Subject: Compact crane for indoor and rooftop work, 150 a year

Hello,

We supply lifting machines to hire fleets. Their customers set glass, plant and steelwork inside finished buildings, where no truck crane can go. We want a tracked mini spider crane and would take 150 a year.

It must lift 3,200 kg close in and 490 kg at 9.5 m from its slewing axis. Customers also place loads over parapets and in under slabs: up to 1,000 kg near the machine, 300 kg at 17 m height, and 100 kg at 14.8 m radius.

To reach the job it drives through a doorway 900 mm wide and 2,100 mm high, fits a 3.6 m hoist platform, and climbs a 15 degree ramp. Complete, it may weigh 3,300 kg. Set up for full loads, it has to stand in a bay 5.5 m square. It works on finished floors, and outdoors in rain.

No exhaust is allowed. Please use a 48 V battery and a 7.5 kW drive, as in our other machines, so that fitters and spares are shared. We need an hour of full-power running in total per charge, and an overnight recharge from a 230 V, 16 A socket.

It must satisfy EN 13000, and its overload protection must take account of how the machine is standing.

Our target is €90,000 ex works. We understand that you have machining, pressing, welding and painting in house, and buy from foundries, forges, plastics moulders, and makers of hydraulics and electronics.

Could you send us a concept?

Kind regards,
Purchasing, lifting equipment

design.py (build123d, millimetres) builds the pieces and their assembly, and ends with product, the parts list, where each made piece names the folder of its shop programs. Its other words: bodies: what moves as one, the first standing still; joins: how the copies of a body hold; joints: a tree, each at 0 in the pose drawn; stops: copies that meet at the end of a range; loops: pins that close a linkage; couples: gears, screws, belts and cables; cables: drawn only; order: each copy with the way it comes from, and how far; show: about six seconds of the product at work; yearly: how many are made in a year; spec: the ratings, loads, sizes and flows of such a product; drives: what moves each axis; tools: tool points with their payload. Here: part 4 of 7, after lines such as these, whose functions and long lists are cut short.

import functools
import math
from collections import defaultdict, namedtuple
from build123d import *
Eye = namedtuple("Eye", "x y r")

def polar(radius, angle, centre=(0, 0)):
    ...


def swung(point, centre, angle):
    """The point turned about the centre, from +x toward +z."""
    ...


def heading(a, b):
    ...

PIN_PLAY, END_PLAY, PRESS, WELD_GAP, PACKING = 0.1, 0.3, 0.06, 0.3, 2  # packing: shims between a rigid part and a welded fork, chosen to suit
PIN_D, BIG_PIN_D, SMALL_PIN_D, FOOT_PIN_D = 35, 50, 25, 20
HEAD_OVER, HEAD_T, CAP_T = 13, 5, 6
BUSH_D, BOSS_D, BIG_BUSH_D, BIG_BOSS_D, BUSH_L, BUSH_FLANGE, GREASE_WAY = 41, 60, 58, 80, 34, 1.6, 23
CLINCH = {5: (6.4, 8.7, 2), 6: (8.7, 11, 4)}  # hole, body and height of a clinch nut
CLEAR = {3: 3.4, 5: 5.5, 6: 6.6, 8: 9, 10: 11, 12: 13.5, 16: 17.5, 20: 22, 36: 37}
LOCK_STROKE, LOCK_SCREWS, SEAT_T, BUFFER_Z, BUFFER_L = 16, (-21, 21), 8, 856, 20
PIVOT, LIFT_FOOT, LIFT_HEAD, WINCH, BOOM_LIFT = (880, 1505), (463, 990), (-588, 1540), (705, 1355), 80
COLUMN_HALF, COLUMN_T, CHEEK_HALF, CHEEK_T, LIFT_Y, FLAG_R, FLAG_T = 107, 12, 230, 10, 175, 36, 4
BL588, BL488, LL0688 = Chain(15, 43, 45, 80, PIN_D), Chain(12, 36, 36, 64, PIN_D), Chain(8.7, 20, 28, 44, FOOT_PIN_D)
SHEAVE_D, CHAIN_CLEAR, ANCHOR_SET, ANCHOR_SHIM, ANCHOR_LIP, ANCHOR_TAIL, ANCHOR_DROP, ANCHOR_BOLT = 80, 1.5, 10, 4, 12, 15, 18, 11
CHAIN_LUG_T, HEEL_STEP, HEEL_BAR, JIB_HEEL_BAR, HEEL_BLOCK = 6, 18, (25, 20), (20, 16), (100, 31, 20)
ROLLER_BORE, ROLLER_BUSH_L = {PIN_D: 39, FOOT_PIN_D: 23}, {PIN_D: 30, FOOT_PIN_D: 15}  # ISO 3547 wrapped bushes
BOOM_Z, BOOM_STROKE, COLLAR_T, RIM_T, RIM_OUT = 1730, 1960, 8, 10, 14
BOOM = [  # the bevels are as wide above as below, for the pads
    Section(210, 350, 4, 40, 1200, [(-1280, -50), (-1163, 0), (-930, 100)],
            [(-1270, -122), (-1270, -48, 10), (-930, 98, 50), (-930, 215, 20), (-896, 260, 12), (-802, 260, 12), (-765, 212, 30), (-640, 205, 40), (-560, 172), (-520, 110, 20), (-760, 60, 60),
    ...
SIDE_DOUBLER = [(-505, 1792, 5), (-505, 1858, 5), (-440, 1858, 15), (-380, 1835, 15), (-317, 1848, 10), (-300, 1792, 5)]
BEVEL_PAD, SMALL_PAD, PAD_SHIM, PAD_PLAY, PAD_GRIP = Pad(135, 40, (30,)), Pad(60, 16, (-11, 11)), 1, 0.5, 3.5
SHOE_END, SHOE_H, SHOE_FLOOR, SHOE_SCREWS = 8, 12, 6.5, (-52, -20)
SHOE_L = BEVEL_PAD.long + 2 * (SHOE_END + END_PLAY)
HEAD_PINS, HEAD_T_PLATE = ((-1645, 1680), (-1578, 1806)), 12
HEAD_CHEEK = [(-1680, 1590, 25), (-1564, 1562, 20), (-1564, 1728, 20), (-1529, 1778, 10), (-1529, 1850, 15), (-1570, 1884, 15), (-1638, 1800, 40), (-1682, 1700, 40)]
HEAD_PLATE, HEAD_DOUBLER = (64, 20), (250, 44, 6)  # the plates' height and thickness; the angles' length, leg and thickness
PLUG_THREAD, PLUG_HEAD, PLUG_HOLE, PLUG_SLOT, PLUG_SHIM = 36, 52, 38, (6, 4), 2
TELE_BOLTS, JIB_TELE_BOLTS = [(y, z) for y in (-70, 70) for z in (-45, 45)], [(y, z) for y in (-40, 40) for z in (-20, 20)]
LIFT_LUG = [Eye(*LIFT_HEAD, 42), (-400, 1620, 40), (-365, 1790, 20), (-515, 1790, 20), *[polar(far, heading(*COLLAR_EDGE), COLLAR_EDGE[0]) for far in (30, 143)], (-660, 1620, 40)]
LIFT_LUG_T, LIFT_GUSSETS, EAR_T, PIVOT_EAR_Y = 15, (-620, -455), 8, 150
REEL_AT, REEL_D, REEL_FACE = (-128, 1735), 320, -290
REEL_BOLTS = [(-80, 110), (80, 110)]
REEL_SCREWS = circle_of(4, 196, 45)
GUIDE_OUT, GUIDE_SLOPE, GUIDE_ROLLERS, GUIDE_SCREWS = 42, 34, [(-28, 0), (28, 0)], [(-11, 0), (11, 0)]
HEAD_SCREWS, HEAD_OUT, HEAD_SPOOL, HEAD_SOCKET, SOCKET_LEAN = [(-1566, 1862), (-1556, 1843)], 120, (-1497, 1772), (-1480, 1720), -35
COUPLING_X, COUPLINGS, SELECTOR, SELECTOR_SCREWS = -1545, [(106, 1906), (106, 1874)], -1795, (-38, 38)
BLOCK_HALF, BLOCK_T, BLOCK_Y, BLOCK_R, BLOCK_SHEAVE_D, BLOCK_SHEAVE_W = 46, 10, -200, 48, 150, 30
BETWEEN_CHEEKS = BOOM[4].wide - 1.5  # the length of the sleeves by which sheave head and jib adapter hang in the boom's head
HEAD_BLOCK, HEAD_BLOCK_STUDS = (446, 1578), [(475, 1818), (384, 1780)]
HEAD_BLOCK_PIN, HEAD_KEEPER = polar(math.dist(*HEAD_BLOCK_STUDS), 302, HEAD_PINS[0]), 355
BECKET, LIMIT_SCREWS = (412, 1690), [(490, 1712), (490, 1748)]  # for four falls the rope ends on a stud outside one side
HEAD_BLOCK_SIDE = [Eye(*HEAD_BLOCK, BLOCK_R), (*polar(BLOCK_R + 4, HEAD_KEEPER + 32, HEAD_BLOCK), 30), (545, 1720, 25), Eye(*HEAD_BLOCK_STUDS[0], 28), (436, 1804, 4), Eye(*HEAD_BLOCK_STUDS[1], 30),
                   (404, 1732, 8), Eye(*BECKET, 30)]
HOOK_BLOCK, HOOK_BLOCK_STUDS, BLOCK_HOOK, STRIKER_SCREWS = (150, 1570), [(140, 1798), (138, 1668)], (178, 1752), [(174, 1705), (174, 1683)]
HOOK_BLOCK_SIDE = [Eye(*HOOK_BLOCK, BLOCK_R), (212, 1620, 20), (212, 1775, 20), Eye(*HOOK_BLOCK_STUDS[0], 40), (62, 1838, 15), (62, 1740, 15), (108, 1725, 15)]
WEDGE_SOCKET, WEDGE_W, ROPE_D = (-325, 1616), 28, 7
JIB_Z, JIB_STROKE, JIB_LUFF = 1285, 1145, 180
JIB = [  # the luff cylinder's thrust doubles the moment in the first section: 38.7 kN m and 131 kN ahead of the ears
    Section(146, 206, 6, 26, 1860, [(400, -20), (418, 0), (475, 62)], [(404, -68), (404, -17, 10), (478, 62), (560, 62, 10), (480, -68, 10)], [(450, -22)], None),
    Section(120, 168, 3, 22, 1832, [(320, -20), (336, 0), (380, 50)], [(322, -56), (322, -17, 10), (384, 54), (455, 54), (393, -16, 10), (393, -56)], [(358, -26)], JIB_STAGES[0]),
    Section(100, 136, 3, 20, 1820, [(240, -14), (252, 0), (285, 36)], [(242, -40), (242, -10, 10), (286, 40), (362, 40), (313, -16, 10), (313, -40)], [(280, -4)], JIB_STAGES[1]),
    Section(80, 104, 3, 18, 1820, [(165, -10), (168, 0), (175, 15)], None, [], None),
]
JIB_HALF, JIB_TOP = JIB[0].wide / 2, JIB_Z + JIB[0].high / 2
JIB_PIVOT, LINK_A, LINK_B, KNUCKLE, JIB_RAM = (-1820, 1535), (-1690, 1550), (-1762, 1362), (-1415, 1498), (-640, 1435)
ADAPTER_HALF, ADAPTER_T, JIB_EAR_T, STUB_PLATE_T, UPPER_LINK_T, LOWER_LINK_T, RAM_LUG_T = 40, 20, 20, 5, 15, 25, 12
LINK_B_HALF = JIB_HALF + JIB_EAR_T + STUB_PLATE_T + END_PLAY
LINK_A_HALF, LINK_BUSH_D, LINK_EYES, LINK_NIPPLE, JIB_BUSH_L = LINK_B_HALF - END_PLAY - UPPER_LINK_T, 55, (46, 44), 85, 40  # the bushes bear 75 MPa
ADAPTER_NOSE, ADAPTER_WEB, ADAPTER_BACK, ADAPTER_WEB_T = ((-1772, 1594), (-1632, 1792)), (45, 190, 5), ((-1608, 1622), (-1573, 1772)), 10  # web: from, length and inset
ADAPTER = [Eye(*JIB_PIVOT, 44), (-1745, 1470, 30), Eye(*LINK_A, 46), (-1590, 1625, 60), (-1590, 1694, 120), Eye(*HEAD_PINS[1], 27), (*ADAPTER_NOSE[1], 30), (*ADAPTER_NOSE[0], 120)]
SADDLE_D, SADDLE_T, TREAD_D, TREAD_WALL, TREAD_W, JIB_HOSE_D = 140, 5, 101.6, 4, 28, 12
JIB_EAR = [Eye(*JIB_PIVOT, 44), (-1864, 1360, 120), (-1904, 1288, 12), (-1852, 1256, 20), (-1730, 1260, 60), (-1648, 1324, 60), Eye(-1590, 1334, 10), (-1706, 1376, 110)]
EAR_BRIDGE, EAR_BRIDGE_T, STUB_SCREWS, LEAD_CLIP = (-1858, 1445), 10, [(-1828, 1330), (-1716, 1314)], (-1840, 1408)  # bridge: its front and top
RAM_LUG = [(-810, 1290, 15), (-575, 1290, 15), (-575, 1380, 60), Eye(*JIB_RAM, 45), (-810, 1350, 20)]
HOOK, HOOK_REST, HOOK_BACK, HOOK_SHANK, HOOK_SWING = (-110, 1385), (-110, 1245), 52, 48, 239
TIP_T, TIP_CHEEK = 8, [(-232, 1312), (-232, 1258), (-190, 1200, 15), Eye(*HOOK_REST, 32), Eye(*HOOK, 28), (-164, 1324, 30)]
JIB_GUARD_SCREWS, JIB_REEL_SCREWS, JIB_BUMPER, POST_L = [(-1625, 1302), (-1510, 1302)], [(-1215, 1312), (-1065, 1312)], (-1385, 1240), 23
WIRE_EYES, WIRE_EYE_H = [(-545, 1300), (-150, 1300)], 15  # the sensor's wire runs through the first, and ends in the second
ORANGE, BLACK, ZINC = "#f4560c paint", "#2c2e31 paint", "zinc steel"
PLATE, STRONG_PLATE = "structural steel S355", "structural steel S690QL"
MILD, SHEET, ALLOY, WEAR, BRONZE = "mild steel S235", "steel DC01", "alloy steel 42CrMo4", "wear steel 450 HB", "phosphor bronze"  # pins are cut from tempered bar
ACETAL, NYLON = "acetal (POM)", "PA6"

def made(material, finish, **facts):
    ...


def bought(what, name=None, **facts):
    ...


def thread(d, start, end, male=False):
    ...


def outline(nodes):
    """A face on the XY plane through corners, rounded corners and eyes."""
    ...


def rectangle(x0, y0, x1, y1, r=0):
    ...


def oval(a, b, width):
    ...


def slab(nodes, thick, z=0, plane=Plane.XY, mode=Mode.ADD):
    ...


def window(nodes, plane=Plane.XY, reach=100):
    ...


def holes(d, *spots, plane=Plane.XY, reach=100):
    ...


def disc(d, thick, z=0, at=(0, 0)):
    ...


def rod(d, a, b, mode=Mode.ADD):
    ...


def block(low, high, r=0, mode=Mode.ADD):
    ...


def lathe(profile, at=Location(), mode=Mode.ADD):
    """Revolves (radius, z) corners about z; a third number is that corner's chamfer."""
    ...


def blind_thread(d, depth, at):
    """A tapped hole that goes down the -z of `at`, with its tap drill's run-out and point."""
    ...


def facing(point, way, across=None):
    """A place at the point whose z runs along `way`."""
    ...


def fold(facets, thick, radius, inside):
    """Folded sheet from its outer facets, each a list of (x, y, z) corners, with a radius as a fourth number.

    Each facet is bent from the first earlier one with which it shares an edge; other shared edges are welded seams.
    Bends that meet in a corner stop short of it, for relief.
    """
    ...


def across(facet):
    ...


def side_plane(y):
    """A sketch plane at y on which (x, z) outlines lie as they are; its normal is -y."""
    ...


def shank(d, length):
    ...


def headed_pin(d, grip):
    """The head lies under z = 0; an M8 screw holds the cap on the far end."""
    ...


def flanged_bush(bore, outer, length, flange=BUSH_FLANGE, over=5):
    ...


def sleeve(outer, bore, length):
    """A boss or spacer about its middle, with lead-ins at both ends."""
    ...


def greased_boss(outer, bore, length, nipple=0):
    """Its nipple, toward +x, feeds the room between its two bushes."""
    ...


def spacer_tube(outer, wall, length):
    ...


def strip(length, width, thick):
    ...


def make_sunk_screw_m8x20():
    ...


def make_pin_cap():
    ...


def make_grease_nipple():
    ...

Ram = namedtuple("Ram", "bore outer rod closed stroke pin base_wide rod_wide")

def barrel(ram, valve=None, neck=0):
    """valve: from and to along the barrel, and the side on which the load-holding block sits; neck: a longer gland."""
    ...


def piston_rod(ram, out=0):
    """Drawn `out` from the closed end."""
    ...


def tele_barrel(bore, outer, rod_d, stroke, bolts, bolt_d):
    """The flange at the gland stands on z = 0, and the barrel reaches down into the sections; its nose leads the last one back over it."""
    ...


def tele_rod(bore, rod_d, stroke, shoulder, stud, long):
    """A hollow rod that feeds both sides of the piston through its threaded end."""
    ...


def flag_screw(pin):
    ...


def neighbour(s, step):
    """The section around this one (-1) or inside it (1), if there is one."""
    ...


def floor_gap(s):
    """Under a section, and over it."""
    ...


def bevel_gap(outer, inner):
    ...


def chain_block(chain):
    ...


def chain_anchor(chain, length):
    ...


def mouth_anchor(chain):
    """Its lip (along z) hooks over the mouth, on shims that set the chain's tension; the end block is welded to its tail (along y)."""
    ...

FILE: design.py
def shoe(screws):
    """Its ends take a pad's friction off the screw."""
    long = BEVEL_PAD.long / 2 + END_PLAY
    with BuildPart() as holder:
        block((-SHOE_L / 2, -BEVEL_PAD.wide / 2, 0), (SHOE_L / 2, BEVEL_PAD.wide / 2, SHOE_H))
        block((-long, -BEVEL_PAD.wide, SHOE_FLOOR), (long, BEVEL_PAD.wide, SHOE_H), mode=Mode.SUBTRACT)
        holes(5, *[(x, 0) for x in BEVEL_PAD.holes])
        for x in screws:
            holes(8, (x, 0))
    return holder.part


@made(PLATE, ORANGE)
def make_heel_shoe():
    return shoe(())


@made(PLATE, ZINC)
def make_mouth_shoe():
    """It is screwed on from outside, and draws out at the mouth with its pad."""
    return shoe(SHOE_SCREWS)


def pad_thick(gap):
    return round(gap - PAD_SHIM - PAD_PLAY, 1)


@made(NYLON, "black plastic")
def make_bevel_pad():
    thick = pad_thick(bevel_gap(*BOOM[:2]) - SHOE_FLOOR)
    with BuildPart() as slider:
        block((-BEVEL_PAD.long / 2, -BEVEL_PAD.wide / 2, 0), (BEVEL_PAD.long / 2, BEVEL_PAD.wide / 2, thick))
        with Locations(*[(x, 0, thick) for x in BEVEL_PAD.holes]):
            CounterBoreHole(CLEAR[5] / 2, 5, thick - PAD_GRIP)
    return slider.part


def small_pad(thick, hole):
    with BuildPart() as slider:
        block((-SMALL_PAD.long / 2, -SMALL_PAD.wide / 2, 0), (SMALL_PAD.long / 2, SMALL_PAD.wide / 2, thick))
        holes(hole, *[(x, 0) for x in SMALL_PAD.holes])
    return slider.part


@made(NYLON, "black plastic")
def make_floor_pad():
    return small_pad(pad_thick(floor_gap(BOOM[1])), 5)


@made(NYLON, "black plastic")
def make_thick_floor_pad():
    return small_pad(pad_thick(floor_gap(BOOM[2])), 5)


@made(NYLON, "black plastic")
def make_jib_pad():
    return small_pad(pad_thick(bevel_gap(*JIB[1:3])), 5)


@made(SHEET, ZINC)
def make_pad_shim():
    return small_pad(PAD_SHIM, CLEAR[5])


@made(SHEET, ZINC)
def make_shoe_shim():
    with BuildPart() as shim:
        block((-BEVEL_PAD.long / 2, -BEVEL_PAD.wide / 2, 0), (BEVEL_PAD.long / 2, BEVEL_PAD.wide / 2, PAD_SHIM))
        holes(CLEAR[5], *[(x, 0) for x in BEVEL_PAD.holes])
    return shim.part


def guide_plug(s):
    """Screws into a collar down on its shims, and guides the side of the next section."""
    tip, r = PAD_PLAY - PLUG_SHIM - COLLAR_T - (s.wide - neighbour(s, 1).wide) / 2, PLUG_THREAD / 2
    with BuildPart() as plug:
        lathe([(0, 9), (PLUG_HEAD / 2, 9, 2), (PLUG_HEAD / 2, 0), (r - 1.2, 0), (r - 1.2, -2.5), (r, -2.5), (r, -12), (r - 3, -12), (r - 3, tip, 1), (0, tip)])
        for long, wide in ((PLUG_HEAD, PLUG_SLOT[0] / 2), (PLUG_SLOT[0] / 2, PLUG_HEAD)):
            block((-long, -wide, 9 - PLUG_SLOT[1]), (long, wide, 9), mode=Mode.SUBTRACT)
    return plug.part


PLUG_THREADS = [thread(PLUG_THREAD, (0, 0, -2.5), (0, 0, -12), True)]


@made(ACETAL, "black plastic", threads=PLUG_THREADS)
def make_guide_plug():
    return guide_plug(BOOM[0])


@made(ACETAL, "black plastic", threads=PLUG_THREADS)
def make_long_guide_plug():
    return guide_plug(JIB[0])


@bought("shim washers DIN 988, 37 x 47, packed to 2", finish="steel", material="steel", grams=10)
def make_plug_shim():
    with BuildPart() as washer:
        disc(47, PLUG_SHIM)
        holes(CLEAR[PLUG_THREAD], (0, 0))
    return washer.part


def wrapped_bush(pin):
    """Its outer end lies on z = 0."""
    outer, length = (ROLLER_BORE[pin] + PRESS) / 2, ROLLER_BUSH_L[pin]
    with BuildPart() as bush:
        lathe([(pin / 2, 0), (outer, 0), (outer, -length, 0.6), (pin / 2, -length)])
    return bush.part


@bought("PTFE-lined wrapped steel bush ISO 3547, 35 x 39 x 30", finish="steel", material="steel", grams=53)
def make_chain_bush():
    return wrapped_bush(PIN_D)


@bought("PTFE-lined wrapped steel bush ISO 3547, 20 x 23 x 15", finish="steel", material="steel", grams=12)
def make_light_chain_bush():
    return wrapped_bush(FOOT_PIN_D)


@bought("leaf chain anchor for BL588 with pin, stud M16 x 115", finish=ZINC, material="steel", grams=400, threads=[thread(16, (0, 0, 0), (0, 0, -115), True)])
def make_heavy_chain_anchor():
    return chain_anchor(BL588, 115)


@bought("leaf chain anchor for BL488 with pin, stud M16 x 75", finish=ZINC, material="steel", grams=230, threads=[thread(16, (0, 0, 0), (0, 0, -75), True)])
def make_chain_anchor():
    return chain_anchor(BL488, 75)


@bought("leaf chain anchor for LL0688 with pin, stud M10 x 50", finish=ZINC, material="steel", grams=70, threads=[thread(10, (0, 0, 0), (0, 0, -50), True)])
def make_light_chain_anchor():
    return chain_anchor(LL0688, 50)


@bought("weld-on leaf chain end block for BL588 with pin", finish="steel", material="steel", grams=210)
def make_heavy_chain_block():
    return chain_block(BL588)


@bought("weld-on leaf chain end block for BL488 with pin", finish="steel", material="steel", grams=110)
def make_chain_block():
    return chain_block(BL488)


@bought("weld-on leaf chain end block for LL0688 with pin", finish="steel", material="steel", grams=38)
def make_light_chain_block():
    return chain_block(LL0688)


@made(PLATE, ORANGE)
def make_heel_block():
    """It reaches back from the floor of a last section to the end block, whose root is at x = 0."""
    long, high, thick = HEEL_BLOCK
    with BuildPart() as pedestal:
        slab([(-long, 0), (0, 0), (0, high), (-0.4 * long, high, 20), (-long, 8)], thick, -thick / 2)
    return pedestal.part


@made(PLATE, BLACK)
def make_mouth_anchor():
    return mouth_anchor(BL488)


@made(PLATE, BLACK)
def make_light_mouth_anchor():
    return mouth_anchor(LL0688)


@made(MILD, ZINC)
def make_anchor_shim():
    with BuildPart() as shim:
        slab(rectangle(-12, -ANCHOR_DROP, 12, 0, 2), ANCHOR_SHIM)
        holes(CLEAR[6], (0, -ANCHOR_BOLT))
    return shim.part


TELE_CYLINDER, JIB_TELE_CYLINDER = (f"hydraulic cylinder {size} with counterbalance valve, fed through its rod" for size in ("100/56 x 1960", "50/28 x 1145"))
TELE_SHOULDER, JIB_TELE_SHOULDER, TELE_STUD = BOOM[0].rear - BOOM[1].rear, JIB[0].rear - JIB[1].rear, 40


@bought(TELE_CYLINDER, finish=BLACK, material="steel", grams=37000)
def make_tele_barrel():
    return tele_barrel(100, 112, 56, BOOM_STROKE, TELE_BOLTS, 12)


@bought(TELE_CYLINDER, finish="chrome", material="steel", grams=24000, threads=[thread(36, (0, 0, TELE_SHOULDER), (0, 0, TELE_SHOULDER + TELE_STUD), True)])
def make_tele_rod():
    return tele_rod(100, 56, BOOM_STROKE, TELE_SHOULDER, 36, TELE_STUD)


@bought(JIB_TELE_CYLINDER, finish=BLACK, material="steel", grams=7900)
def make_jib_tele_barrel():
    return tele_barrel(50, 58, 28, JIB_STROKE, JIB_TELE_BOLTS, 8)


@bought(JIB_TELE_CYLINDER, finish="chrome", material="steel", grams=4800, threads=[thread(20, (0, 0, JIB_TELE_SHOULDER), (0, 0, JIB_TELE_SHOULDER + TELE_STUD), True)])
def make_jib_tele_rod():
    return tele_rod(50, 28, JIB_STROKE, JIB_TELE_SHOULDER, 20, TELE_STUD)


# ---------------------------------------------------------------- what the base boom and the head carry

BOOM_HALF, BOOM_UNDER = BOOM[0].wide / 2, BOOM_Z - BOOM[0].high / 2


@made(PLATE, ORANGE)
def make_pivot_saddle():
    with BuildPart() as saddle:
        slab([(PIVOT[0] - 150, BOOM_UNDER), (PIVOT[0] + 150, BOOM_UNDER), Eye(*PIVOT, 49.5)], 12)
        holes(BIG_BOSS_D + WELD_GAP, PIVOT)
    return saddle.part


@made(PLATE, ORANGE)
def make_pivot_boss():
    with BuildPart() as boss:
        add(sleeve(BIG_BOSS_D, BIG_PIN_D, 2 * BOOM_HALF))
        holes(CLEAR[12], (0, 0), plane=Plane.YZ)
    return boss.part


@made(PLATE, ORANGE)
def make_lift_lug():
    with BuildPart() as lug:
        slab(LIFT_LUG, LIFT_LUG_T)
        holes(PIN_D, LIFT_HEAD)
    return lug.part


@made(PLATE, ORANGE)
def make_side_doubler():
    with BuildPart() as plate:
        slab(SIDE_DOUBLER, 4)
    return plate.part


def ear(y, wall, crease, top, below):
    """A plate that slopes out from the boom's side and drops to a pin. crease, top: x from, x to, z."""
    rise = top[2] - crease[2]
    root = wall + EAR_T * math.cos(math.atan2(y - wall - EAR_T, rise))
    edge = [(crease[0], -y, crease[2]), (crease[1], -y, crease[2])]
    fold([[*edge, *[(c[0], -y, *c[1:]) for c in below]], [*edge, (top[1], -root, top[2]), (top[0], -root, top[2])]], EAR_T, 20, (crease[0], 0, 1500))


def lift_ear():
    ear(CHEEK_HALF + CHEEK_T, BOOM_HALF + LIFT_LUG_T, (-635, -425, 1648), (-635, -400, 1762), [(-440, 1605, 20), (-635, 1455, 42)])
    holes(PIN_D, LIFT_HEAD, plane=side_plane(-CHEEK_HALF), reach=20)
    holes(8, flag_screw(LIFT_HEAD), plane=side_plane(-CHEEK_HALF), reach=20)


def pivot_ear():
    ear(PIVOT_EAR_Y, BOOM_HALF, (735, 1010, 1665), (690, 1060, 1775), [(990, 1600, 30), (890, 1385, 48), (742, 1612, 30)])
    holes(BIG_PIN_D, PIVOT, plane=side_plane(-PIVOT_EAR_Y), reach=20)


@made(PLATE, ORANGE)
def make_left_lift_ear():
    with BuildPart() as plate:
        lift_ear()
    return plate.part


@made(PLATE, ORANGE)
def make_right_lift_ear():
    with BuildPart() as plate:
        lift_ear()
        mirror(about=Plane.XZ, mode=Mode.REPLACE)
    return plate.part


@made(PLATE, ORANGE)
def make_left_pivot_ear():
    with BuildPart() as plate:
        pivot_ear()
    return plate.part


@made(PLATE, ORANGE)
def make_right_pivot_ear():
    with BuildPart() as plate:
        pivot_ear()
        mirror(about=Plane.XZ, mode=Mode.REPLACE)
    return plate.part


@made(PLATE, ORANGE)
def make_lift_gusset():
    inner, outer = BOOM_HALF + LIFT_LUG_T, CHEEK_HALF + CHEEK_T - EAR_T
    with BuildPart() as gusset:
        slab([(inner, 1625), (outer - 25, 1600, 20), (outer, 1600), (outer, 1636), (outer - 9, 1652), (inner, 1751)], 8)
    return gusset.part


REEL_PLATE_T = 10


@made(PLATE, ORANGE)
def make_reel_plate():
    with BuildPart() as plate:
        slab(rectangle(-105, -110, 105, 132, 15), REEL_PLATE_T)
        holes(8, *REEL_BOLTS)
    return plate.part


REEL = "spring cable reel 24 V with length and angle sensor and slip ring"
REEL_DEEP = -REEL_FACE - BOOM_HALF - REEL_PLATE_T


def reel_bracket():
    slab([(-98, 128, 10), (98, 128, 10), (98, 90, 10), (50, 0), (-50, 0), (-98, 90, 10)], 4)
    holes(CLEAR[8], *REEL_BOLTS, reach=10)


@bought(REEL, finish="#b8babd paint", material="aluminium", grams=9000)
def make_reel_case():
    r = REEL_D / 2
    with BuildPart() as case:
        lathe([(0, 38), (r - 22, 38), (r - 6, 46), (r, 62), (r, 96), (r - 3, 98), (r, 100), (r, REEL_DEEP - 32), (r - 7, REEL_DEEP - 12), (r - 24, REEL_DEEP), (0, REEL_DEEP)])
        slab([(0, r), (-205, r - 32, 10), (-195, r - 85, 10), (-80, 60)], 70, 66)  # cable mouth
        disc(110, 38)
        reel_bracket()
        block((-215, r - 76, 78), (-175, r - 44, 124), mode=Mode.SUBTRACT)
        for turn in (0, 90, 180):  # channels for the screws that join its halves
            for start, end in ((38, 88), (110, REEL_DEEP)):
                rod(16, (*polar(r - 2, 180 + turn), start), (*polar(r - 2, 180 + turn), end), Mode.SUBTRACT)
    return case.part


@bought(REEL, finish="black plastic", material="ABS", grams=900)
def make_reel_cover():
    with BuildPart() as cover:
        lathe([(0, 0), (108, 0), (106, 6), (76, 8), (70, 30, 5), (0, 30)])
        block((-10, -14, 30), (30, 14, 46), 3)
        for spot in REEL_SCREWS:
            disc(9, 9, 0, spot)
    return cover.part


@bought("spring hose reel with swivel and 10 m of twin hose, 250 bar", finish=BLACK, material="steel", grams=19000)
def make_hose_reel():
    r = REEL_D / 2
    with BuildPart() as reel:
        lathe([(0, 0), (55, 0), (55, 38), (r, 38), (r, 44), (r - 22, 44), (r - 22, 96), (r, 96), (r, 102), (110, 102), (110, 140, 8), (0, 140)])
        reel_bracket()
    return reel.part


@made(MILD, ZINC)
def make_cable_guide():
    """About the middle of its foot on the collar: z stands out from the boom. A key reaches the foot's screws through its face."""
    foot = [(-22, -12, 0, 4), (22, -12, 0, 4), (22, 24, 0), (-22, 24, 0)]
    web = [foot[2], foot[3], (-42, 24, GUIDE_OUT), (42, 24, GUIDE_OUT)]
    with BuildPart() as guide:
        fold([foot, web, [web[2], web[3], (42, -14, GUIDE_OUT, 8), (-42, -14, GUIDE_OUT, 8)]], 3, 3, (0, 0, 10))
        holes(CLEAR[6], *GUIDE_SCREWS, reach=10)
        holes(12, *GUIDE_SCREWS, plane=Plane.XY.offset(GUIDE_OUT), reach=10)
        holes(6, *GUIDE_ROLLERS, plane=Plane.XY.offset(GUIDE_OUT), reach=10)
    return guide.part


@made(ACETAL, "black plastic")
def make_guide_roller():
    with BuildPart() as roller:
        lathe([(3.3, 0), (17, 0, 0.5), (17, 4), (11, 4), (11, 17), (17, 17), (17, 21, 0.5), (3.3, 21)])
    return roller.part


def block_side(nodes, pins, studs, screws):
    slab(nodes, BLOCK_T)
    holes(SMALL_PIN_D, *pins)
    holes(38 + WELD_GAP, *studs)
    holes(6, *screws)


@made(PLATE, ORANGE)
def make_head_block_side():
    with BuildPart() as side:
        block_side(HEAD_BLOCK_SIDE, (HEAD_BLOCK,), HEAD_BLOCK_STUDS, LIMIT_SCREWS)
        holes(SOCKET_STUD_D + WELD_GAP, BECKET)
    return side.part


@made(PLATE, ORANGE)
def make_hook_block_side():
    with BuildPart() as side:
        block_side(HOOK_BLOCK_SIDE, (HOOK_BLOCK, BLOCK_HOOK), HOOK_BLOCK_STUDS, STRIKER_SCREWS)
    return side.part


@made(PLATE, ORANGE)
def make_block_spacer():
    return spacer_tube(38, 6, BETWEEN_CHEEKS)


@made(PLATE, ORANGE)
def make_rope_keeper():
    """Bridges the sheaves closer than the rope is thick; its origin is their axis."""
    out, clear = BLOCK_HALF + BLOCK_T, BLOCK_SHEAVE_D / 2 + 3
    half = [(BLOCK_HALF, -clear), (BLOCK_HALF, -BLOCK_R), (out, -BLOCK_R), (out, -clear - 10, 8)]
    with BuildPart() as keeper:
        slab([*half, *[(-n[0], *n[1:]) for n in half[::-1]]], 8, -4)
    return keeper.part


@made(MILD, ZINC)
def make_block_striker():
    """Lifts the limit switch's weight before the hook block meets the sheave head."""
    y, left, right, low = -BLOCK_HALF - BLOCK_T - 3, 162, 243, 1662
    foot = [(left, y, low), (right, y, low), (right, y, 1685, 5), (192, y, 1685, 8), (192, y, 1719, 5), (left, y, 1719, 5)]
    with BuildPart() as striker:
        fold([foot, [*foot[:2], (right, y - 24, low, 5), (left, y - 24, low, 5)]], 3, 3, (200, 0, low - 20))
        holes(CLEAR[6], *STRIKER_SCREWS, plane=side_plane(y), reach=5)
    return striker.part


@bought("hoist limit switch 24 V 2 A, two positive-break contacts, with chain and tripping weight", finish="#c9a227 paint", material="aluminium", grams=1100)
def make_hoist_limit_switch():
    """Between its screws, with the weight hooked up under it as it travels."""
    half = math.dist(*LIMIT_SCREWS) / 2
    with BuildPart() as switch:
        block((-36, -half - 10, 0), (10, half + 10, 4), 3)
        block((-36, -half - 10, 4), (-10, half + 10, 28), 3)
        rod(6, (-23, -half - 8, 16), (-23, -half - 30, 16))
        disc(56, 24, 4, (-23, -half - 52))
        holes(16, (-23, -half - 52))
        holes(CLEAR[6], (0, -half), (0, half))
    return switch.part


@bought("wedge socket EN 13411-6 for 7 mm rope", finish="#3a3c40 paint", material="steel", grams=600)
def make_wedge_socket():
    """About its eye; the rope leaves toward +x."""
    with BuildPart() as socket:
        slab([Eye(0, 0, 22), (55, -24, 10), (125, -10, 4), (125, 10, 4), (55, 24, 10)], WEDGE_W)
        block((-30, -30, 7), (36, 30, WEDGE_W - 7), mode=Mode.SUBTRACT)
        holes(SMALL_PIN_D + 0.5, (0, 0))
    return socket.part


@bought("nylon rope sheave 150 for 7 mm rope, on a sealed roller bearing of 25 bore", finish="black plastic", material="PA6", grams=750)
def make_rope_sheave():
    r, half = BLOCK_SHEAVE_D / 2, BLOCK_SHEAVE_W / 2
    with BuildPart() as wheel:
        lathe([(SMALL_PIN_D / 2, -half, 0.8), (r, -half, 2), (r, half, 2), (SMALL_PIN_D / 2, half, 0.8)])
        revolve(Plane.XZ * outline(oval((r - 7, 0), (r + 5, 0), 8)), Axis.Z, mode=Mode.SUBTRACT)
    return wheel.part


def forged_hook(size, bore, wide, shank_=0):
    """Its eye lies on the origin, and its bowl toward +x; shank_: what a long swivel adds."""
    body = [(36, -18, 10), (48, -HOOK_BACK, 20), (122, -HOOK_BACK, 38), (122, 38, 38), (72, 40, 4), (72, 28, 4), (100, 22, 10), (100, -30, 16), (68, -30, 12), (56, 14, 14)]
    with BuildPart() as hook:
        slab([Eye(0, 0, 24 * size), *[(size * x + shank_, size * y, size * r) for x, y, r in body]], 24 * size, -12 * size)
        disc(bore + 15, wide - 1, 0.5 - wide / 2)
        holes(bore + 0.5, (0, 0))
    return hook.part


@bought("forged swivel hook 3.2 t with safety catch", finish="#7d8085 paint", material="steel", grams=2400)
def make_block_hook():
    with BuildPart() as hook:
        add(forged_hook(1.25, SMALL_PIN_D, 2 * BLOCK_HALF))
        rod(44, (26, 0, 0), (48, 0, 0))  # the swivel
    return hook.part


@made(ALLOY, ZINC)
def make_block_pin():
    return headed_pin(SMALL_PIN_D, 2 * (BLOCK_HALF + BLOCK_T))


STUD_L, SOCKET_STUD_D, SOCKET_STUD_L = BETWEEN_CHEEKS / 2 - BLOCK_Y - BOOM_HALF, 32, REEL_PLATE_T + 1 + WEDGE_W

def stud(d, length, grip):
    with BuildPart() as pin:
        lathe([(0, 0), (d / 2, 0), (d / 2, length - grip), (SMALL_PIN_D / 2, length - grip), (SMALL_PIN_D / 2, length - END_PLAY, 1), (0, length - END_PLAY)])
        blind_thread(8, 18, Pos(0, 0, length - END_PLAY))
    return pin.part


@made(PLATE, ORANGE)
def make_stow_stud():
    return stud(40, STUD_L, BETWEEN_CHEEKS)


@made(PLATE, ORANGE)
def make_socket_stud():
    return stud(SOCKET_STUD_D, SOCKET_STUD_L, WEDGE_W)


@made(PLATE, ORANGE)
def make_head_cheek():
    with BuildPart() as cheek:
        slab(HEAD_CHEEK, HEAD_T_PLATE)
        holes(SMALL_PIN_D, *HEAD_PINS, HEAD_BLOCK_PIN)
        holes(6, *HEAD_SCREWS)
    return cheek.part


@made(PLATE, ORANGE)
def make_head_end_plate():
    high, thick = HEAD_PLATE
    return strip(high, BOOM[4].wide, thick)


@made(PLATE, ORANGE)
def make_head_doubler():
    """The edge in which its outer faces meet lies along x."""
    long, leg, thick = HEAD_DOUBLER
    y, z = polar(leg, 22.5)
    half = [(0, 0, 0), (long, 0, 0), (long, y, z), (0, y, z)]
    with BuildPart() as angle:
        fold([half, across(half)], thick, thick, (long / 2, 0, leg))
    return angle.part


HEAD_HALF = BOOM[4].wide / 2 + HEAD_T_PLATE

SOCKET_SCREWS = [polar(way * 22, SOCKET_LEAN + 90, HEAD_SOCKET) for way in (-1, 1)]


@made(MILD, ZINC)
def make_head_bracket():
    """Takes the end of the reel's cable, and the jib's socket."""
    near, far, x = -HEAD_HALF - 3, -HEAD_OUT, -1533
    foot = [(x, near, 1830), (x, near, 1866), (-1566, near, 1882, 6), (-1582, near, 1858, 6), (-1560, near, 1830, 6)]
    face = [(x, far, 1850), (x, far, 1800), (-1512, far, 1694, 10), (-1480, far, 1682, 10), (-1448, far, 1738, 10), (-1478, far, 1835, 10)]
    with BuildPart() as bracket:
        fold([foot, [*foot[:2], *face[:2]], face], 3, 3, (-1560, 0, 1850))
        holes(CLEAR[6], *HEAD_SCREWS, plane=side_plane(near), reach=5)
        holes(6, HEAD_SPOOL, plane=side_plane(far), reach=5)
        holes(CLINCH[5][0], *SOCKET_SCREWS, plane=side_plane(far), reach=5)
    return bracket.part


@bought("keyed 7-pole socket and plug, 24 V 10 A", finish="aluminium", material="aluminium", grams=180)
def make_jib_socket():
    with BuildPart() as socket:
        block((-14, -29, 0), (14, 29, 4), 4)
        block((-14, -16, 4), (14, 16, 40), 4)
        lathe([(0, 10), (14, 10), (14, 62, 2), (10, 62), (10, 95, 3), (0, 95)], facing((0, 0, 25), (1, 0, 0)))
        holes(CLEAR[5], (0, -22), (0, 22), reach=5)
    return socket.part


@made(PLATE, ORANGE)
def make_coupling_plate():
    with BuildPart() as plate:
        slab([(HEAD_HALF, 1825), (128, 1850, 10), (128, 1924, 10), (86, 1924, 10), (HEAD_HALF, 1856)], 8)
        holes(CLEAR[16], *COUPLINGS)
    return plate.part


@bought("flat-face quick coupling G1/4 with M16 bulkhead stem", finish=ZINC, material="steel", grams=220, threads=[thread(16, (0, 0, 0), (0, 0, -45), True)])
def make_quick_coupling():
    with BuildPart() as coupling:
        lathe([(0, 0), (12, 0), (12, 45, 2), (8, 45), (8, 75, 1), (0, 75)])
        shank(16, 45)
    return coupling.part


@bought("jib pin 25 x 154 in tempered 42CrMo4, with lever handle and M16 end", finish=ZINC, material="steel", grams=750, threads=[thread(16, (0, 0, -2 * HEAD_HALF), (0, 0, -2 * HEAD_HALF - 20), True)])
def make_head_pin():
    r, grip = (SMALL_PIN_D - PIN_PLAY) / 2, 2 * HEAD_HALF
    with BuildPart() as pin:
        lathe([(0, 22), (8, 22), (22, 8), (22, 0), (r, 0), (r, -grip, 1), (8, -grip), (8, -grip - 20, 1), (0, -grip - 20)])
        rod(8, (0, 0, 14), (80, 0, 14))
    return pin.part


@bought("ISO7089 M16")
def make_washer():
    with BuildPart() as washer:
        disc(30, 3)
        holes(17, (0, 0))
    return washer.part


# ---------------------------------------------------------------- jib adapter and linkage

@made(PLATE, ORANGE)
def make_adapter_side():
    with BuildPart() as side:
        slab(ADAPTER, ADAPTER_T)
        holes(BOSS_D + WELD_GAP, JIB_PIVOT, LINK_A)
        holes(38 + WELD_GAP, *HEAD_PINS)
    return side.part


@made(PLATE, ORANGE)
def make_adapter_web():
    return strip(ADAPTER_WEB[1], 2 * ADAPTER_HALF, ADAPTER_WEB_T)


@made(PLATE, ORANGE)
def make_adapter_flange():
    return strip(math.dist(*ADAPTER_BACK), 2 * ADAPTER_HALF, ADAPTER_WEB_T)


@made(PLATE, ORANGE)
def make_adapter_sleeve():
    return sleeve(38, SMALL_PIN_D, BETWEEN_CHEEKS)  # both are reamed in one jig after welding


PIVOT_BOSS_L, LINK_BOSS_L = JIB[0].wide - 4, 2 * LINK_A_HALF - 4
PIVOT_NIPPLE = TREAD_W / 2 + SADDLE_T + 8  # beside the saddle, out of the hoses' way


@made(PLATE, ORANGE)
def make_jib_pivot_boss():
    return greased_boss(BOSS_D, BUSH_D, PIVOT_BOSS_L, PIVOT_NIPPLE)


@made(PLATE, ORANGE)
def make_link_boss():
    return greased_boss(BOSS_D, BUSH_D, LINK_BOSS_L)


@made(BRONZE, "bronze")
def make_jib_bush():
    return flanged_bush(PIN_D, BUSH_D, JIB_BUSH_L)


@made(PLATE, BLACK)
def make_hose_saddle():
    """A pair of these carries the tread, and keeps the hoses on it."""
    with BuildPart() as saddle:
        disc(SADDLE_D, SADDLE_T)
        holes(BOSS_D + WELD_GAP, (0, 0))
    return saddle.part


@made(PLATE, BLACK)
def make_saddle_tread():
    """As the jib unfolds, the hoses wind onto it at a radius of 57; they may be bent to 50."""
    return spacer_tube(TREAD_D, TREAD_WALL, TREAD_W)


@made(PLATE, ORANGE)
def make_jib_ear():
    with BuildPart() as plate:
        slab(JIB_EAR, JIB_EAR_T)
        holes(PIN_D, JIB_PIVOT)
        holes(BIG_PIN_D, LINK_B)
        holes(10, *STUB_SCREWS)
    return plate.part


@made(PLATE, ORANGE)
def make_ear_bridge():
    """It ties the ears together over the jib's heel; the telescope's hoses pass under its arch."""
    high = EAR_BRIDGE[1] - JIB_TOP
    with BuildPart() as bridge:
        slab([(-JIB_HALF, 0), (-24, 0), (-24, 36, 16), (24, 36, 16), (24, 0), (JIB_HALF, 0), (JIB_HALF, high), (-JIB_HALF, high)], EAR_BRIDGE_T)
    return bridge.part


@made(PLATE, BLACK)
def make_stub_plate():
    """The lower link's thrust washer."""
    with BuildPart() as plate:
        slab([Eye(*LINK_B, 42), Eye(*STUB_SCREWS[0], 17), Eye(*STUB_SCREWS[1], 17)], STUB_PLATE_T)
        holes(BIG_PIN_D + 1, LINK_B)
        holes(CLEAR[10], *STUB_SCREWS)
    return plate.part


STUB_L = LINK_B_HALF + LOWER_LINK_T + END_PLAY - JIB_HALF


@made(ALLOY, ORANGE)
def make_link_stub():
    """It goes right through the ear, and is welded to it from the inside."""
    r = (BIG_PIN_D - PIN_PLAY) / 2
    with BuildPart() as stub:
        lathe([(0, 0), (r, 0, 4), (r, STUB_L, 1), (0, STUB_L)])
        blind_thread(8, 16, Pos(0, 0, STUB_L))
    return stub.part


def link(start, thick):
    """From its first pin to the knuckle, along x."""
    length, (first, second) = math.dist(start, KNUCKLE), LINK_EYES
    slab([Eye(0, 0, first), (85, -26, 60), (length - 80, -24, 60), Eye(length, 0, second), (length - 80, 24, 60), (85, 26, 60)], thick)
    return (0, 0), (length, 0)


@made(PLATE, BLACK)
def make_upper_link():
    with BuildPart() as plate:
        start, knuckle = link(LINK_A, UPPER_LINK_T)
        holes(PIN_D, start)
        holes(BIG_PIN_D, knuckle)
        holes(8, (-FLAG_R, 0))  # the flag's screw lies behind the pin, where the link's push leaves the eye unloaded
    return plate.part


def link_eyes():
    """The middle of each of the lower link's eyes, with x toward its nipple, and the eye's radius."""
    return [(Pos(x, 0, LOWER_LINK_T / 2) * Rot(0, 0, turn), r) for x, turn, r in zip((0, math.dist(LINK_B, KNUCKLE)), (-LINK_NIPPLE, LINK_NIPPLE - 180), LINK_EYES)]


@made(PLATE, BLACK)
def make_lower_link():
    with BuildPart() as plate:
        holes(LINK_BUSH_D, *link(LINK_B, LOWER_LINK_T))
        for place, r in link_eyes():
            rod(6, place.position, (place * Pos(r + 1, 0, 0)).position, Mode.SUBTRACT)
    return plate.part


@bought("steel-backed bronze bush ISO 3547, 50 x 55 x 25, with grease hole and pockets, 140 MPa when it swings", finish="bronze", material="steel", grams=80)
def make_link_bush():
    with BuildPart() as bush:
        lathe([(BIG_PIN_D / 2, -LOWER_LINK_T / 2), ((LINK_BUSH_D + PRESS) / 2, -LOWER_LINK_T / 2, 0.8), ((LINK_BUSH_D + PRESS) / 2, LOWER_LINK_T / 2, 0.8), (BIG_PIN_D / 2, LOWER_LINK_T / 2)])
        rod(6, (0, 0, 0), (LINK_BUSH_D, 0, 0), Mode.SUBTRACT)
    return bush.part


@made(ALLOY, ZINC)
def make_jib_pivot_pin():
    return headed_pin(PIN_D, 2 * (JIB_HALF + JIB_EAR_T))


LINK_PIN_L = 2 * (LINK_A_HALF + UPPER_LINK_T)  # its ends are flush with the links; the play is at the bushes' flanges


@made(ALLOY, ZINC)
def make_link_pin():
    """A flag at each end screws it to the upper link there."""
    r = (PIN_D - PIN_PLAY) / 2
    with BuildPart() as pin:
        lathe([(0, 0), (r, 0, 0.5), (r, -LINK_PIN_L, 0.5), (0, -LINK_PIN_L)])
        blind_thread(8, 18, Location())
        blind_thread(8, 18, Pos(0, 0, -LINK_PIN_L) * Rot(180, 0, 0))
    return pin.part


@made(ALLOY, ZINC)
def make_knuckle_pin():
    return headed_pin(BIG_PIN_D, 2 * (LINK_B_HALF + LOWER_LINK_T))


@made(PLATE, ORANGE)
def make_jib_ram_lug():
    """It laps the jib's side wall, which takes the cylinder's thrust in its own plane."""
    with BuildPart() as lug:
        slab(RAM_LUG, RAM_LUG_T)
        holes(BIG_PIN_D, JIB_RAM)
    return lug.part


@made(ALLOY, ZINC)
def make_jib_ram_pin():
    return headed_pin(BIG_PIN_D, 2 * (JIB_HALF + RAM_LUG_T))


def luffed(angle):
    """The jib cylinder's length with the jib swung out by that angle."""
    b, upper, lower = swung(LINK_B, JIB_PIVOT, -angle), math.dist(LINK_A, KNUCKLE), math.dist(LINK_B, KNUCKLE)
    span = math.dist(LINK_A, b)
    knuckle = polar(upper, heading(LINK_A, b) + math.degrees(math.acos((span ** 2 + upper ** 2 - lower ** 2) / (2 * span * upper))), LINK_A)
    return math.dist(knuckle, swung(JIB_RAM, JIB_PIVOT, -angle))


LUFF_RAM = Ram(90, 100, 45, luffed(0), luffed(JIB_LUFF) - luffed(0), BIG_PIN_D, 2 * LINK_A_HALF - 1, JIB[0].wide - 1)
LUFF_CYLINDER = "hydraulic cylinder 90/45 x 390 with counterbalance valve and pressure transducer"


@bought(LUFF_CYLINDER, finish=BLACK, material="steel", grams=14200)
def make_luff_barrel():
    return barrel(LUFF_RAM, (130, 240, 1), 130)


@bought(LUFF_CYLINDER, finish="chrome", material="steel", grams=11300)
def make_luff_rod():
    return piston_rod(LUFF_RAM)


@made(PLATE, ORANGE)
def make_tip_cheek():
    with BuildPart() as cheek:
        slab(TIP_CHEEK, TIP_T)
        holes(SMALL_PIN_D, HOOK, HOOK_REST)
    return cheek.part


@made(ALLOY, ZINC)
def make_hook_pin():
    return headed_pin(SMALL_PIN_D, JIB[3].wide + 2 * TIP_T)


@bought("forged swivel hook 1.6 t with safety catch", finish="#8a2a22 paint", material="steel", grams=1700)
def make_jib_hook():
    with BuildPart() as hook:
        add(forged_hook(1, SMALL_PIN_D, JIB[3].wide, HOOK_SHANK))
        rod(44, (26, 0, 0), (26 + HOOK_SHANK, 0, 0))  # the swivel
    return hook.part


@made(MILD, ZINC)
def make_jib_guard():
    """Shields the hoses at the jib's heel, and skids under it."""
    y, low = -JIB_HALF - POST_L - 3, JIB_Z - JIB[0].high / 2 - 6
    face = [(-1715, y, low + 22), (-1490, y, low + 22), (-1490, y, 1318, 10), (-1632, y, 1322, 10)]
    slope = [face[0], face[1], (-1490, y + 22, low), (-1715, y + 22, low)]
    with BuildPart() as guard:
        fold([face, slope, [slope[2], slope[3], (-1885, y + 40, low, 10), (-1885, 60, low, 10), (-1490, 60, low, 10)]], 3, 3, (-1600, 0, JIB_Z))
        for x in range(-1660, -1560, 32):
            window(oval((x, 1236), (x + 32, 1280), 13), side_plane(y), 5)
        window(oval((-1535, 1236), (-1520, 1256), 13), side_plane(y), 5)
        holes(CLEAR[6], *JIB_GUARD_SCREWS, plane=side_plane(y), reach=5)
    return guard.part


def post(length):
    with BuildPart() as pillar:
        lathe([(0, 0), (8, 0), (8, length, 0.5), (0, length)])
        blind_thread(6, 14, Pos(0, 0, length))
    return pillar.part


@made(MILD, ORANGE)
def make_jib_post():
    return post(POST_L)


@made(MILD, ORANGE)
def make_tip_post():
    return post(JIB_HALF + POST_L - JIB[3].wide / 2 - TIP_T)


@bought("eye bolt M6 x 10 with collar, eye 8", finish=ZINC, material="steel", grams=14, threads=[thread(6, (0, 0, 0), (0, 0, -10), True)])
def make_wire_eye():
    with BuildPart() as bolt:
        lathe([(0, 0), (7, 0), (7, 3), (3, 9), (0, 9)])
        rod(17, (-2.5, 0, WIRE_EYE_H), (2.5, 0, WIRE_EYE_H))
        rod(8, (-10, 0, WIRE_EYE_H), (10, 0, WIRE_EYE_H), Mode.SUBTRACT)
        shank(6, 10)
    return bolt.part


CLIP_EYE = (16, 7)  # where the lead lies, from the screw


@bought("rubber-lined P-clip for a lead of 9", finish=BLACK, material="steel", grams=8)
def make_lead_clip():
    with BuildPart() as clip:
        block((-7, -6, 0), (CLIP_EYE[0], 6, 2), 2)
        rod(14.4, (CLIP_EYE[0], -5.5, CLIP_EYE[1]), (CLIP_EYE[0], 5.5, CLIP_EYE[1]))
        rod(9.4, (CLIP_EYE[0], -7, CLIP_EYE[1]), (CLIP_EYE[0], 7, CLIP_EYE[1]), Mode.SUBTRACT)
        holes(CLEAR[6], (0, 0))
    return clip.part


@bought("draw-wire length and angle sensor 24 V, 5 m of wire, M12 plug", finish="black plastic", material="PA6", grams=700)
def make_jib_sensor():
    with BuildPart() as sensor:
        block((-86, -12, 0), (86, 12, 4), 4)
        block((-62, -30, -21), (62, 30, 22), 8)
        disc(74, 43, -21, (10, 0))
        holes(CLEAR[6], (-75, 0), (75, 0))
    return sensor.part


@made(PLATE, ORANGE)
def make_selector_seat():
    with BuildPart() as seat:
        slab(rectangle(-50, -16, 50, 16, 4), SEAT_T)
        holes(6, *[(x, 0) for x in SELECTOR_SCREWS])
    return seat.part


@bought("6/2 selector valve 24 V 30 W, luff or telescope", finish="steel", material="steel", grams=900)
def make_selector_valve():
    with BuildPart() as valve:
        block((-47, -14, 0), (47, 14, 5), 4)
        block((-30, -26, 0), (30, 26, 28), 3)
        holes(CLEAR[6], *[(x, 0) for x in SELECTOR_SCREWS])
    return valve.part


@bought("stowing roller 54 with M6 stud", finish="#1f8f78 plastic", material="PA6", grams=60, threads=[thread(6, (0, 0, 0), (0, 0, -10), True)])
def make_stow_roller():
    with BuildPart() as roller:
        lathe([(0, 0), (9, 0), (9, -8), (27, -8, 2), (27, 12, 3), (14, 12), (14, 18, 2), (0, 18)])
        shank(6, 10)
    return roller.part


# ---------------------------------------------------------------- assembly: each copy's place, body, joins and step

HOSE, LEAD, LIVE, EARTH = "black rubber", "black plastic", "#b3261e plastic", "#8fb52a plastic"
X, Y, Z = Vector(1, 0, 0), Vector(0, 1, 0), Vector(0, 0, 1)
places, bodies = defaultdict(list), defaultdict(list, frame=[])
joins, joints, loops, couples, stops, drives, groups, cables = [], [], [], [], [], [], [], []


def numbers(vector):
    return [round(v, 4) + 0 for v in vector]


def normal(place):
    return (place * Pos(Z)).position - place.position


def side(y, thick):
    """The place of a plate with an (x, z) outline that stands from y away from the middle."""
    return Pos(0, y + thick * (y > 0), 0) * Rot(90, 0, 0)


def athwart(x):
    """The place of a plate with a (y, z) outline that stands from x toward +x."""
    return facing((x, 0, 0), X, Y)


def on_axis(spot, y=0, way=1):
    """The place of a round piece whose axis runs along y through (x, z)."""
    return facing((spot[0], y, spot[1]), Y * way, X)


def turned_to(spot, angle):
    """The place of a boss on (x, z) whose own x points at that heading."""
    return side(0, 0) * Pos(*spot) * Rot(0, 0, angle)


def aimed(a, b, y=0):
    """The place of a cylinder from its base pin a toward its rod's pin b."""
    dx, dz = b[0] - a[0], b[1] - a[1]
    return facing((a[0], y, a[1]), (dx, 0, dz), (dz, 0, -dx))


class Bench:
    """A sub-assembly, built in its own frame of reference."""

    def __init__(self, name, body, frame=Location()):
        self.name, self.body, self.frame, self.steps = name, body, frame, []

    def point(self, *p):
        return numbers((self.frame * Pos(*p)).position)

    def way(self, v):
        return numbers(((self.frame * Pos(v)).position - self.frame.position).normalized())

    def note(self, make, place, body=None):
        places[make.piece].append(self.frame * place)
        copy = f"{make.piece}-{len(places[make.piece])}"
        bodies[body or self.body].append(copy)
        return copy

    def step(self, copies, way=None, travel=None, **more):
        if way is not None and self.steps:
            moves = {"path": [[c * far for c in self.way(v)] for v, far in way]} if isinstance(way, list) else {"from": self.way(way), "travel": travel}
            more = {**moves, **more}
        self.steps.append({"put": copies, **more})

    def put(self, make, place=Location(), way=Z, travel=300, body=None, weld=(), press=None, **more):
        copy = self.note(make, place, body)
        joins.extend([copy, other, "weld"] for other in weld)
        joins.extend([[copy, press, "press"]] if press else [])
        self.step([copy], way, travel, **more)
        return copy

    def unit(self, parts, way, travel=300):
        """The parts of a bought unit: (piece, place, body)."""
        copies = [self.note(*part) for part in parts]
        self.step(copies, way, travel)
        return copies

    def screws(self, make, points, way, travel=40, body=None, path=None, clocked=None):
        copies = [self.note(make, facing(p, way, clocked), body) for p in points]
        self.step(copies, path or way, travel)
        return copies

    def take(self, other, way=Z, travel=500):
        groups.append({"group": other.name, "steps": other.steps})
        self.step(["@" + other.name], way, travel)

    def pin(self, make, cap, head, way, grip, body=None, shim=None):
        """A headed pin that goes in along `way`, with its cap and screw; shims under the cap take up the scatter of thick plates."""
        tail = Vector(head) + way * (grip + END_PLAY)
        copy = self.put(make, facing(head, way), -way, grip + 10, body)
        if shim:
            self.put(shim, facing(Vector(head) + way * grip, way), way, 25, body)
            tail += way * PACKING
        self.cap(cap, tail, way, body)
        return copy

    def cap(self, make, at, way, body=None):
        self.put(make, facing(at, way), way, 25, body)
        self.screws(make_sunk_screw_m8x20, [Vector(at) + way * CAP_T], way, 25, body)

    def clinch(self, make, sheet, points, way, travel=15):
        """Nuts pressed into the face of a sheet that looks along `way`."""
        joins.extend([copy, sheet, "press"] for copy in self.screws(make, points, way, travel))

    def nipple(self, boss_place, outer, travel=20):
        way = (boss_place * Pos(X)).position - boss_place.position
        self.screws(make_grease_nipple, [boss_place.position + way * outer / 2], way, travel)

    def cross_pin(self, make, spot, half, out=-1, cap=make_pin_cap, body=None, y=0, shim=None):
        return self.pin(make, cap, (spot[0], y + out * half, spot[1]), Y * -out, 2 * half, body, shim)

    def bushes(self, make, boss, centre, way, length):
        for sign in (1, -1):
            self.put(make, facing(Vector(centre) + way * sign * length / 2, way * sign), way * sign, 60, press=boss)

    def joint(self, name, kind, on, moves, at, axis, span=None, **more):
        joints.append({"name": name, "type": kind, "on": on, "moves": moves, "at": self.point(*at), "axis": self.way(axis), **({"range": list(span)} if span else {}), **more})

    def hinge(self, name, on, moves, spot, axis=Y, span=None, **more):
        self.joint(name, "hinge", on, moves, (spot[0], 0, spot[1]), axis, span, **more)

    def cylinder(self, name, parts, base, head, on, to, stroke, y=0, way=Z, travel=300):
        """A cylinder between two pins, which closes a loop."""
        place, direction = aimed(base, head, y), Vector(head[0] - base[0], 0, head[1] - base[1])
        copies = self.unit([(parts[0], place, name + " barrel"), (parts[1], place, name + " rod")], way, travel)
        self.joint(name + " swivel", "hinge", on, name + " barrel", (base[0], y, base[1]), Y)
        self.joint(name + " stroke", "slide", name + " barrel", name + " rod", (base[0], y, base[1]), direction, (0, stroke))
        loops.append({"between": [name + " rod", to], "at": self.point(head[0], y, head[1]), "axis": self.way(Y)})
        return copies

    def lay(self, d, finish, *route, beside=((0, 0, 0),), widest=25):
        """Hoses or cables round the corners of a route; a body's name in it carries the corners that follow.

        beside: each run's offset at the start; widest: the largest radius of a bend, in diameters.
        """
        body, owners, points = self.body, [], []
        for item in route:
            if isinstance(item, str):
                body = item
            else:
                owners.append(body)
                points.append(Vector(item))
        legs = [b - a for a, b in zip(points, points[1:])]
        turns = [0, *[a.get_angle(b) for a, b in zip(legs, legs[1:])], 0]
        spreads = [math.tan(math.radians(turn) / 2) for turn in turns]
        radii = [leg.length / (a + b + 1e-6) for leg, a, b in zip(legs, spreads, spreads[1:])]
        for shift in map(Vector, beside):
            through = []
            for k, leg in enumerate(legs):
                way = leg.normalized()
                if turns[k] > 0.01:
                    shift = shift.rotate(Axis((0, 0, 0), legs[k - 1].cross(leg)), turns[k])
                start, end = (points[j] + shift + way * sign * spreads[j] * min(*radii[max(j - 1, 0):j + 1], widest * d) for j, sign in ((k, 1), (k + 1, -1)))
                through += [(owners[k], start, way), (owners[k + 1], end, way)]
            kept = [stop for k, stop in enumerate(through) if k in (0, len(through) - 1) or min((stop[1] - through[j][1]).length for j in (k - 1, -1)) > d]
            cables.append({"d": d, "finish": finish, "through": [[owner, [round(v, 1) for v in self.point(*p)], self.way(way)] for owner, p, way in kept]})


def twin(x=0, y=0, z=0):
    return [(x, y, z), (-x, -y, -z)]


def drive(joint, by, rated, peak, speed):
    drives.append({"joint": joint, "by": by, "rated": rated, "peak": peak, "speed": speed, "brake": True})
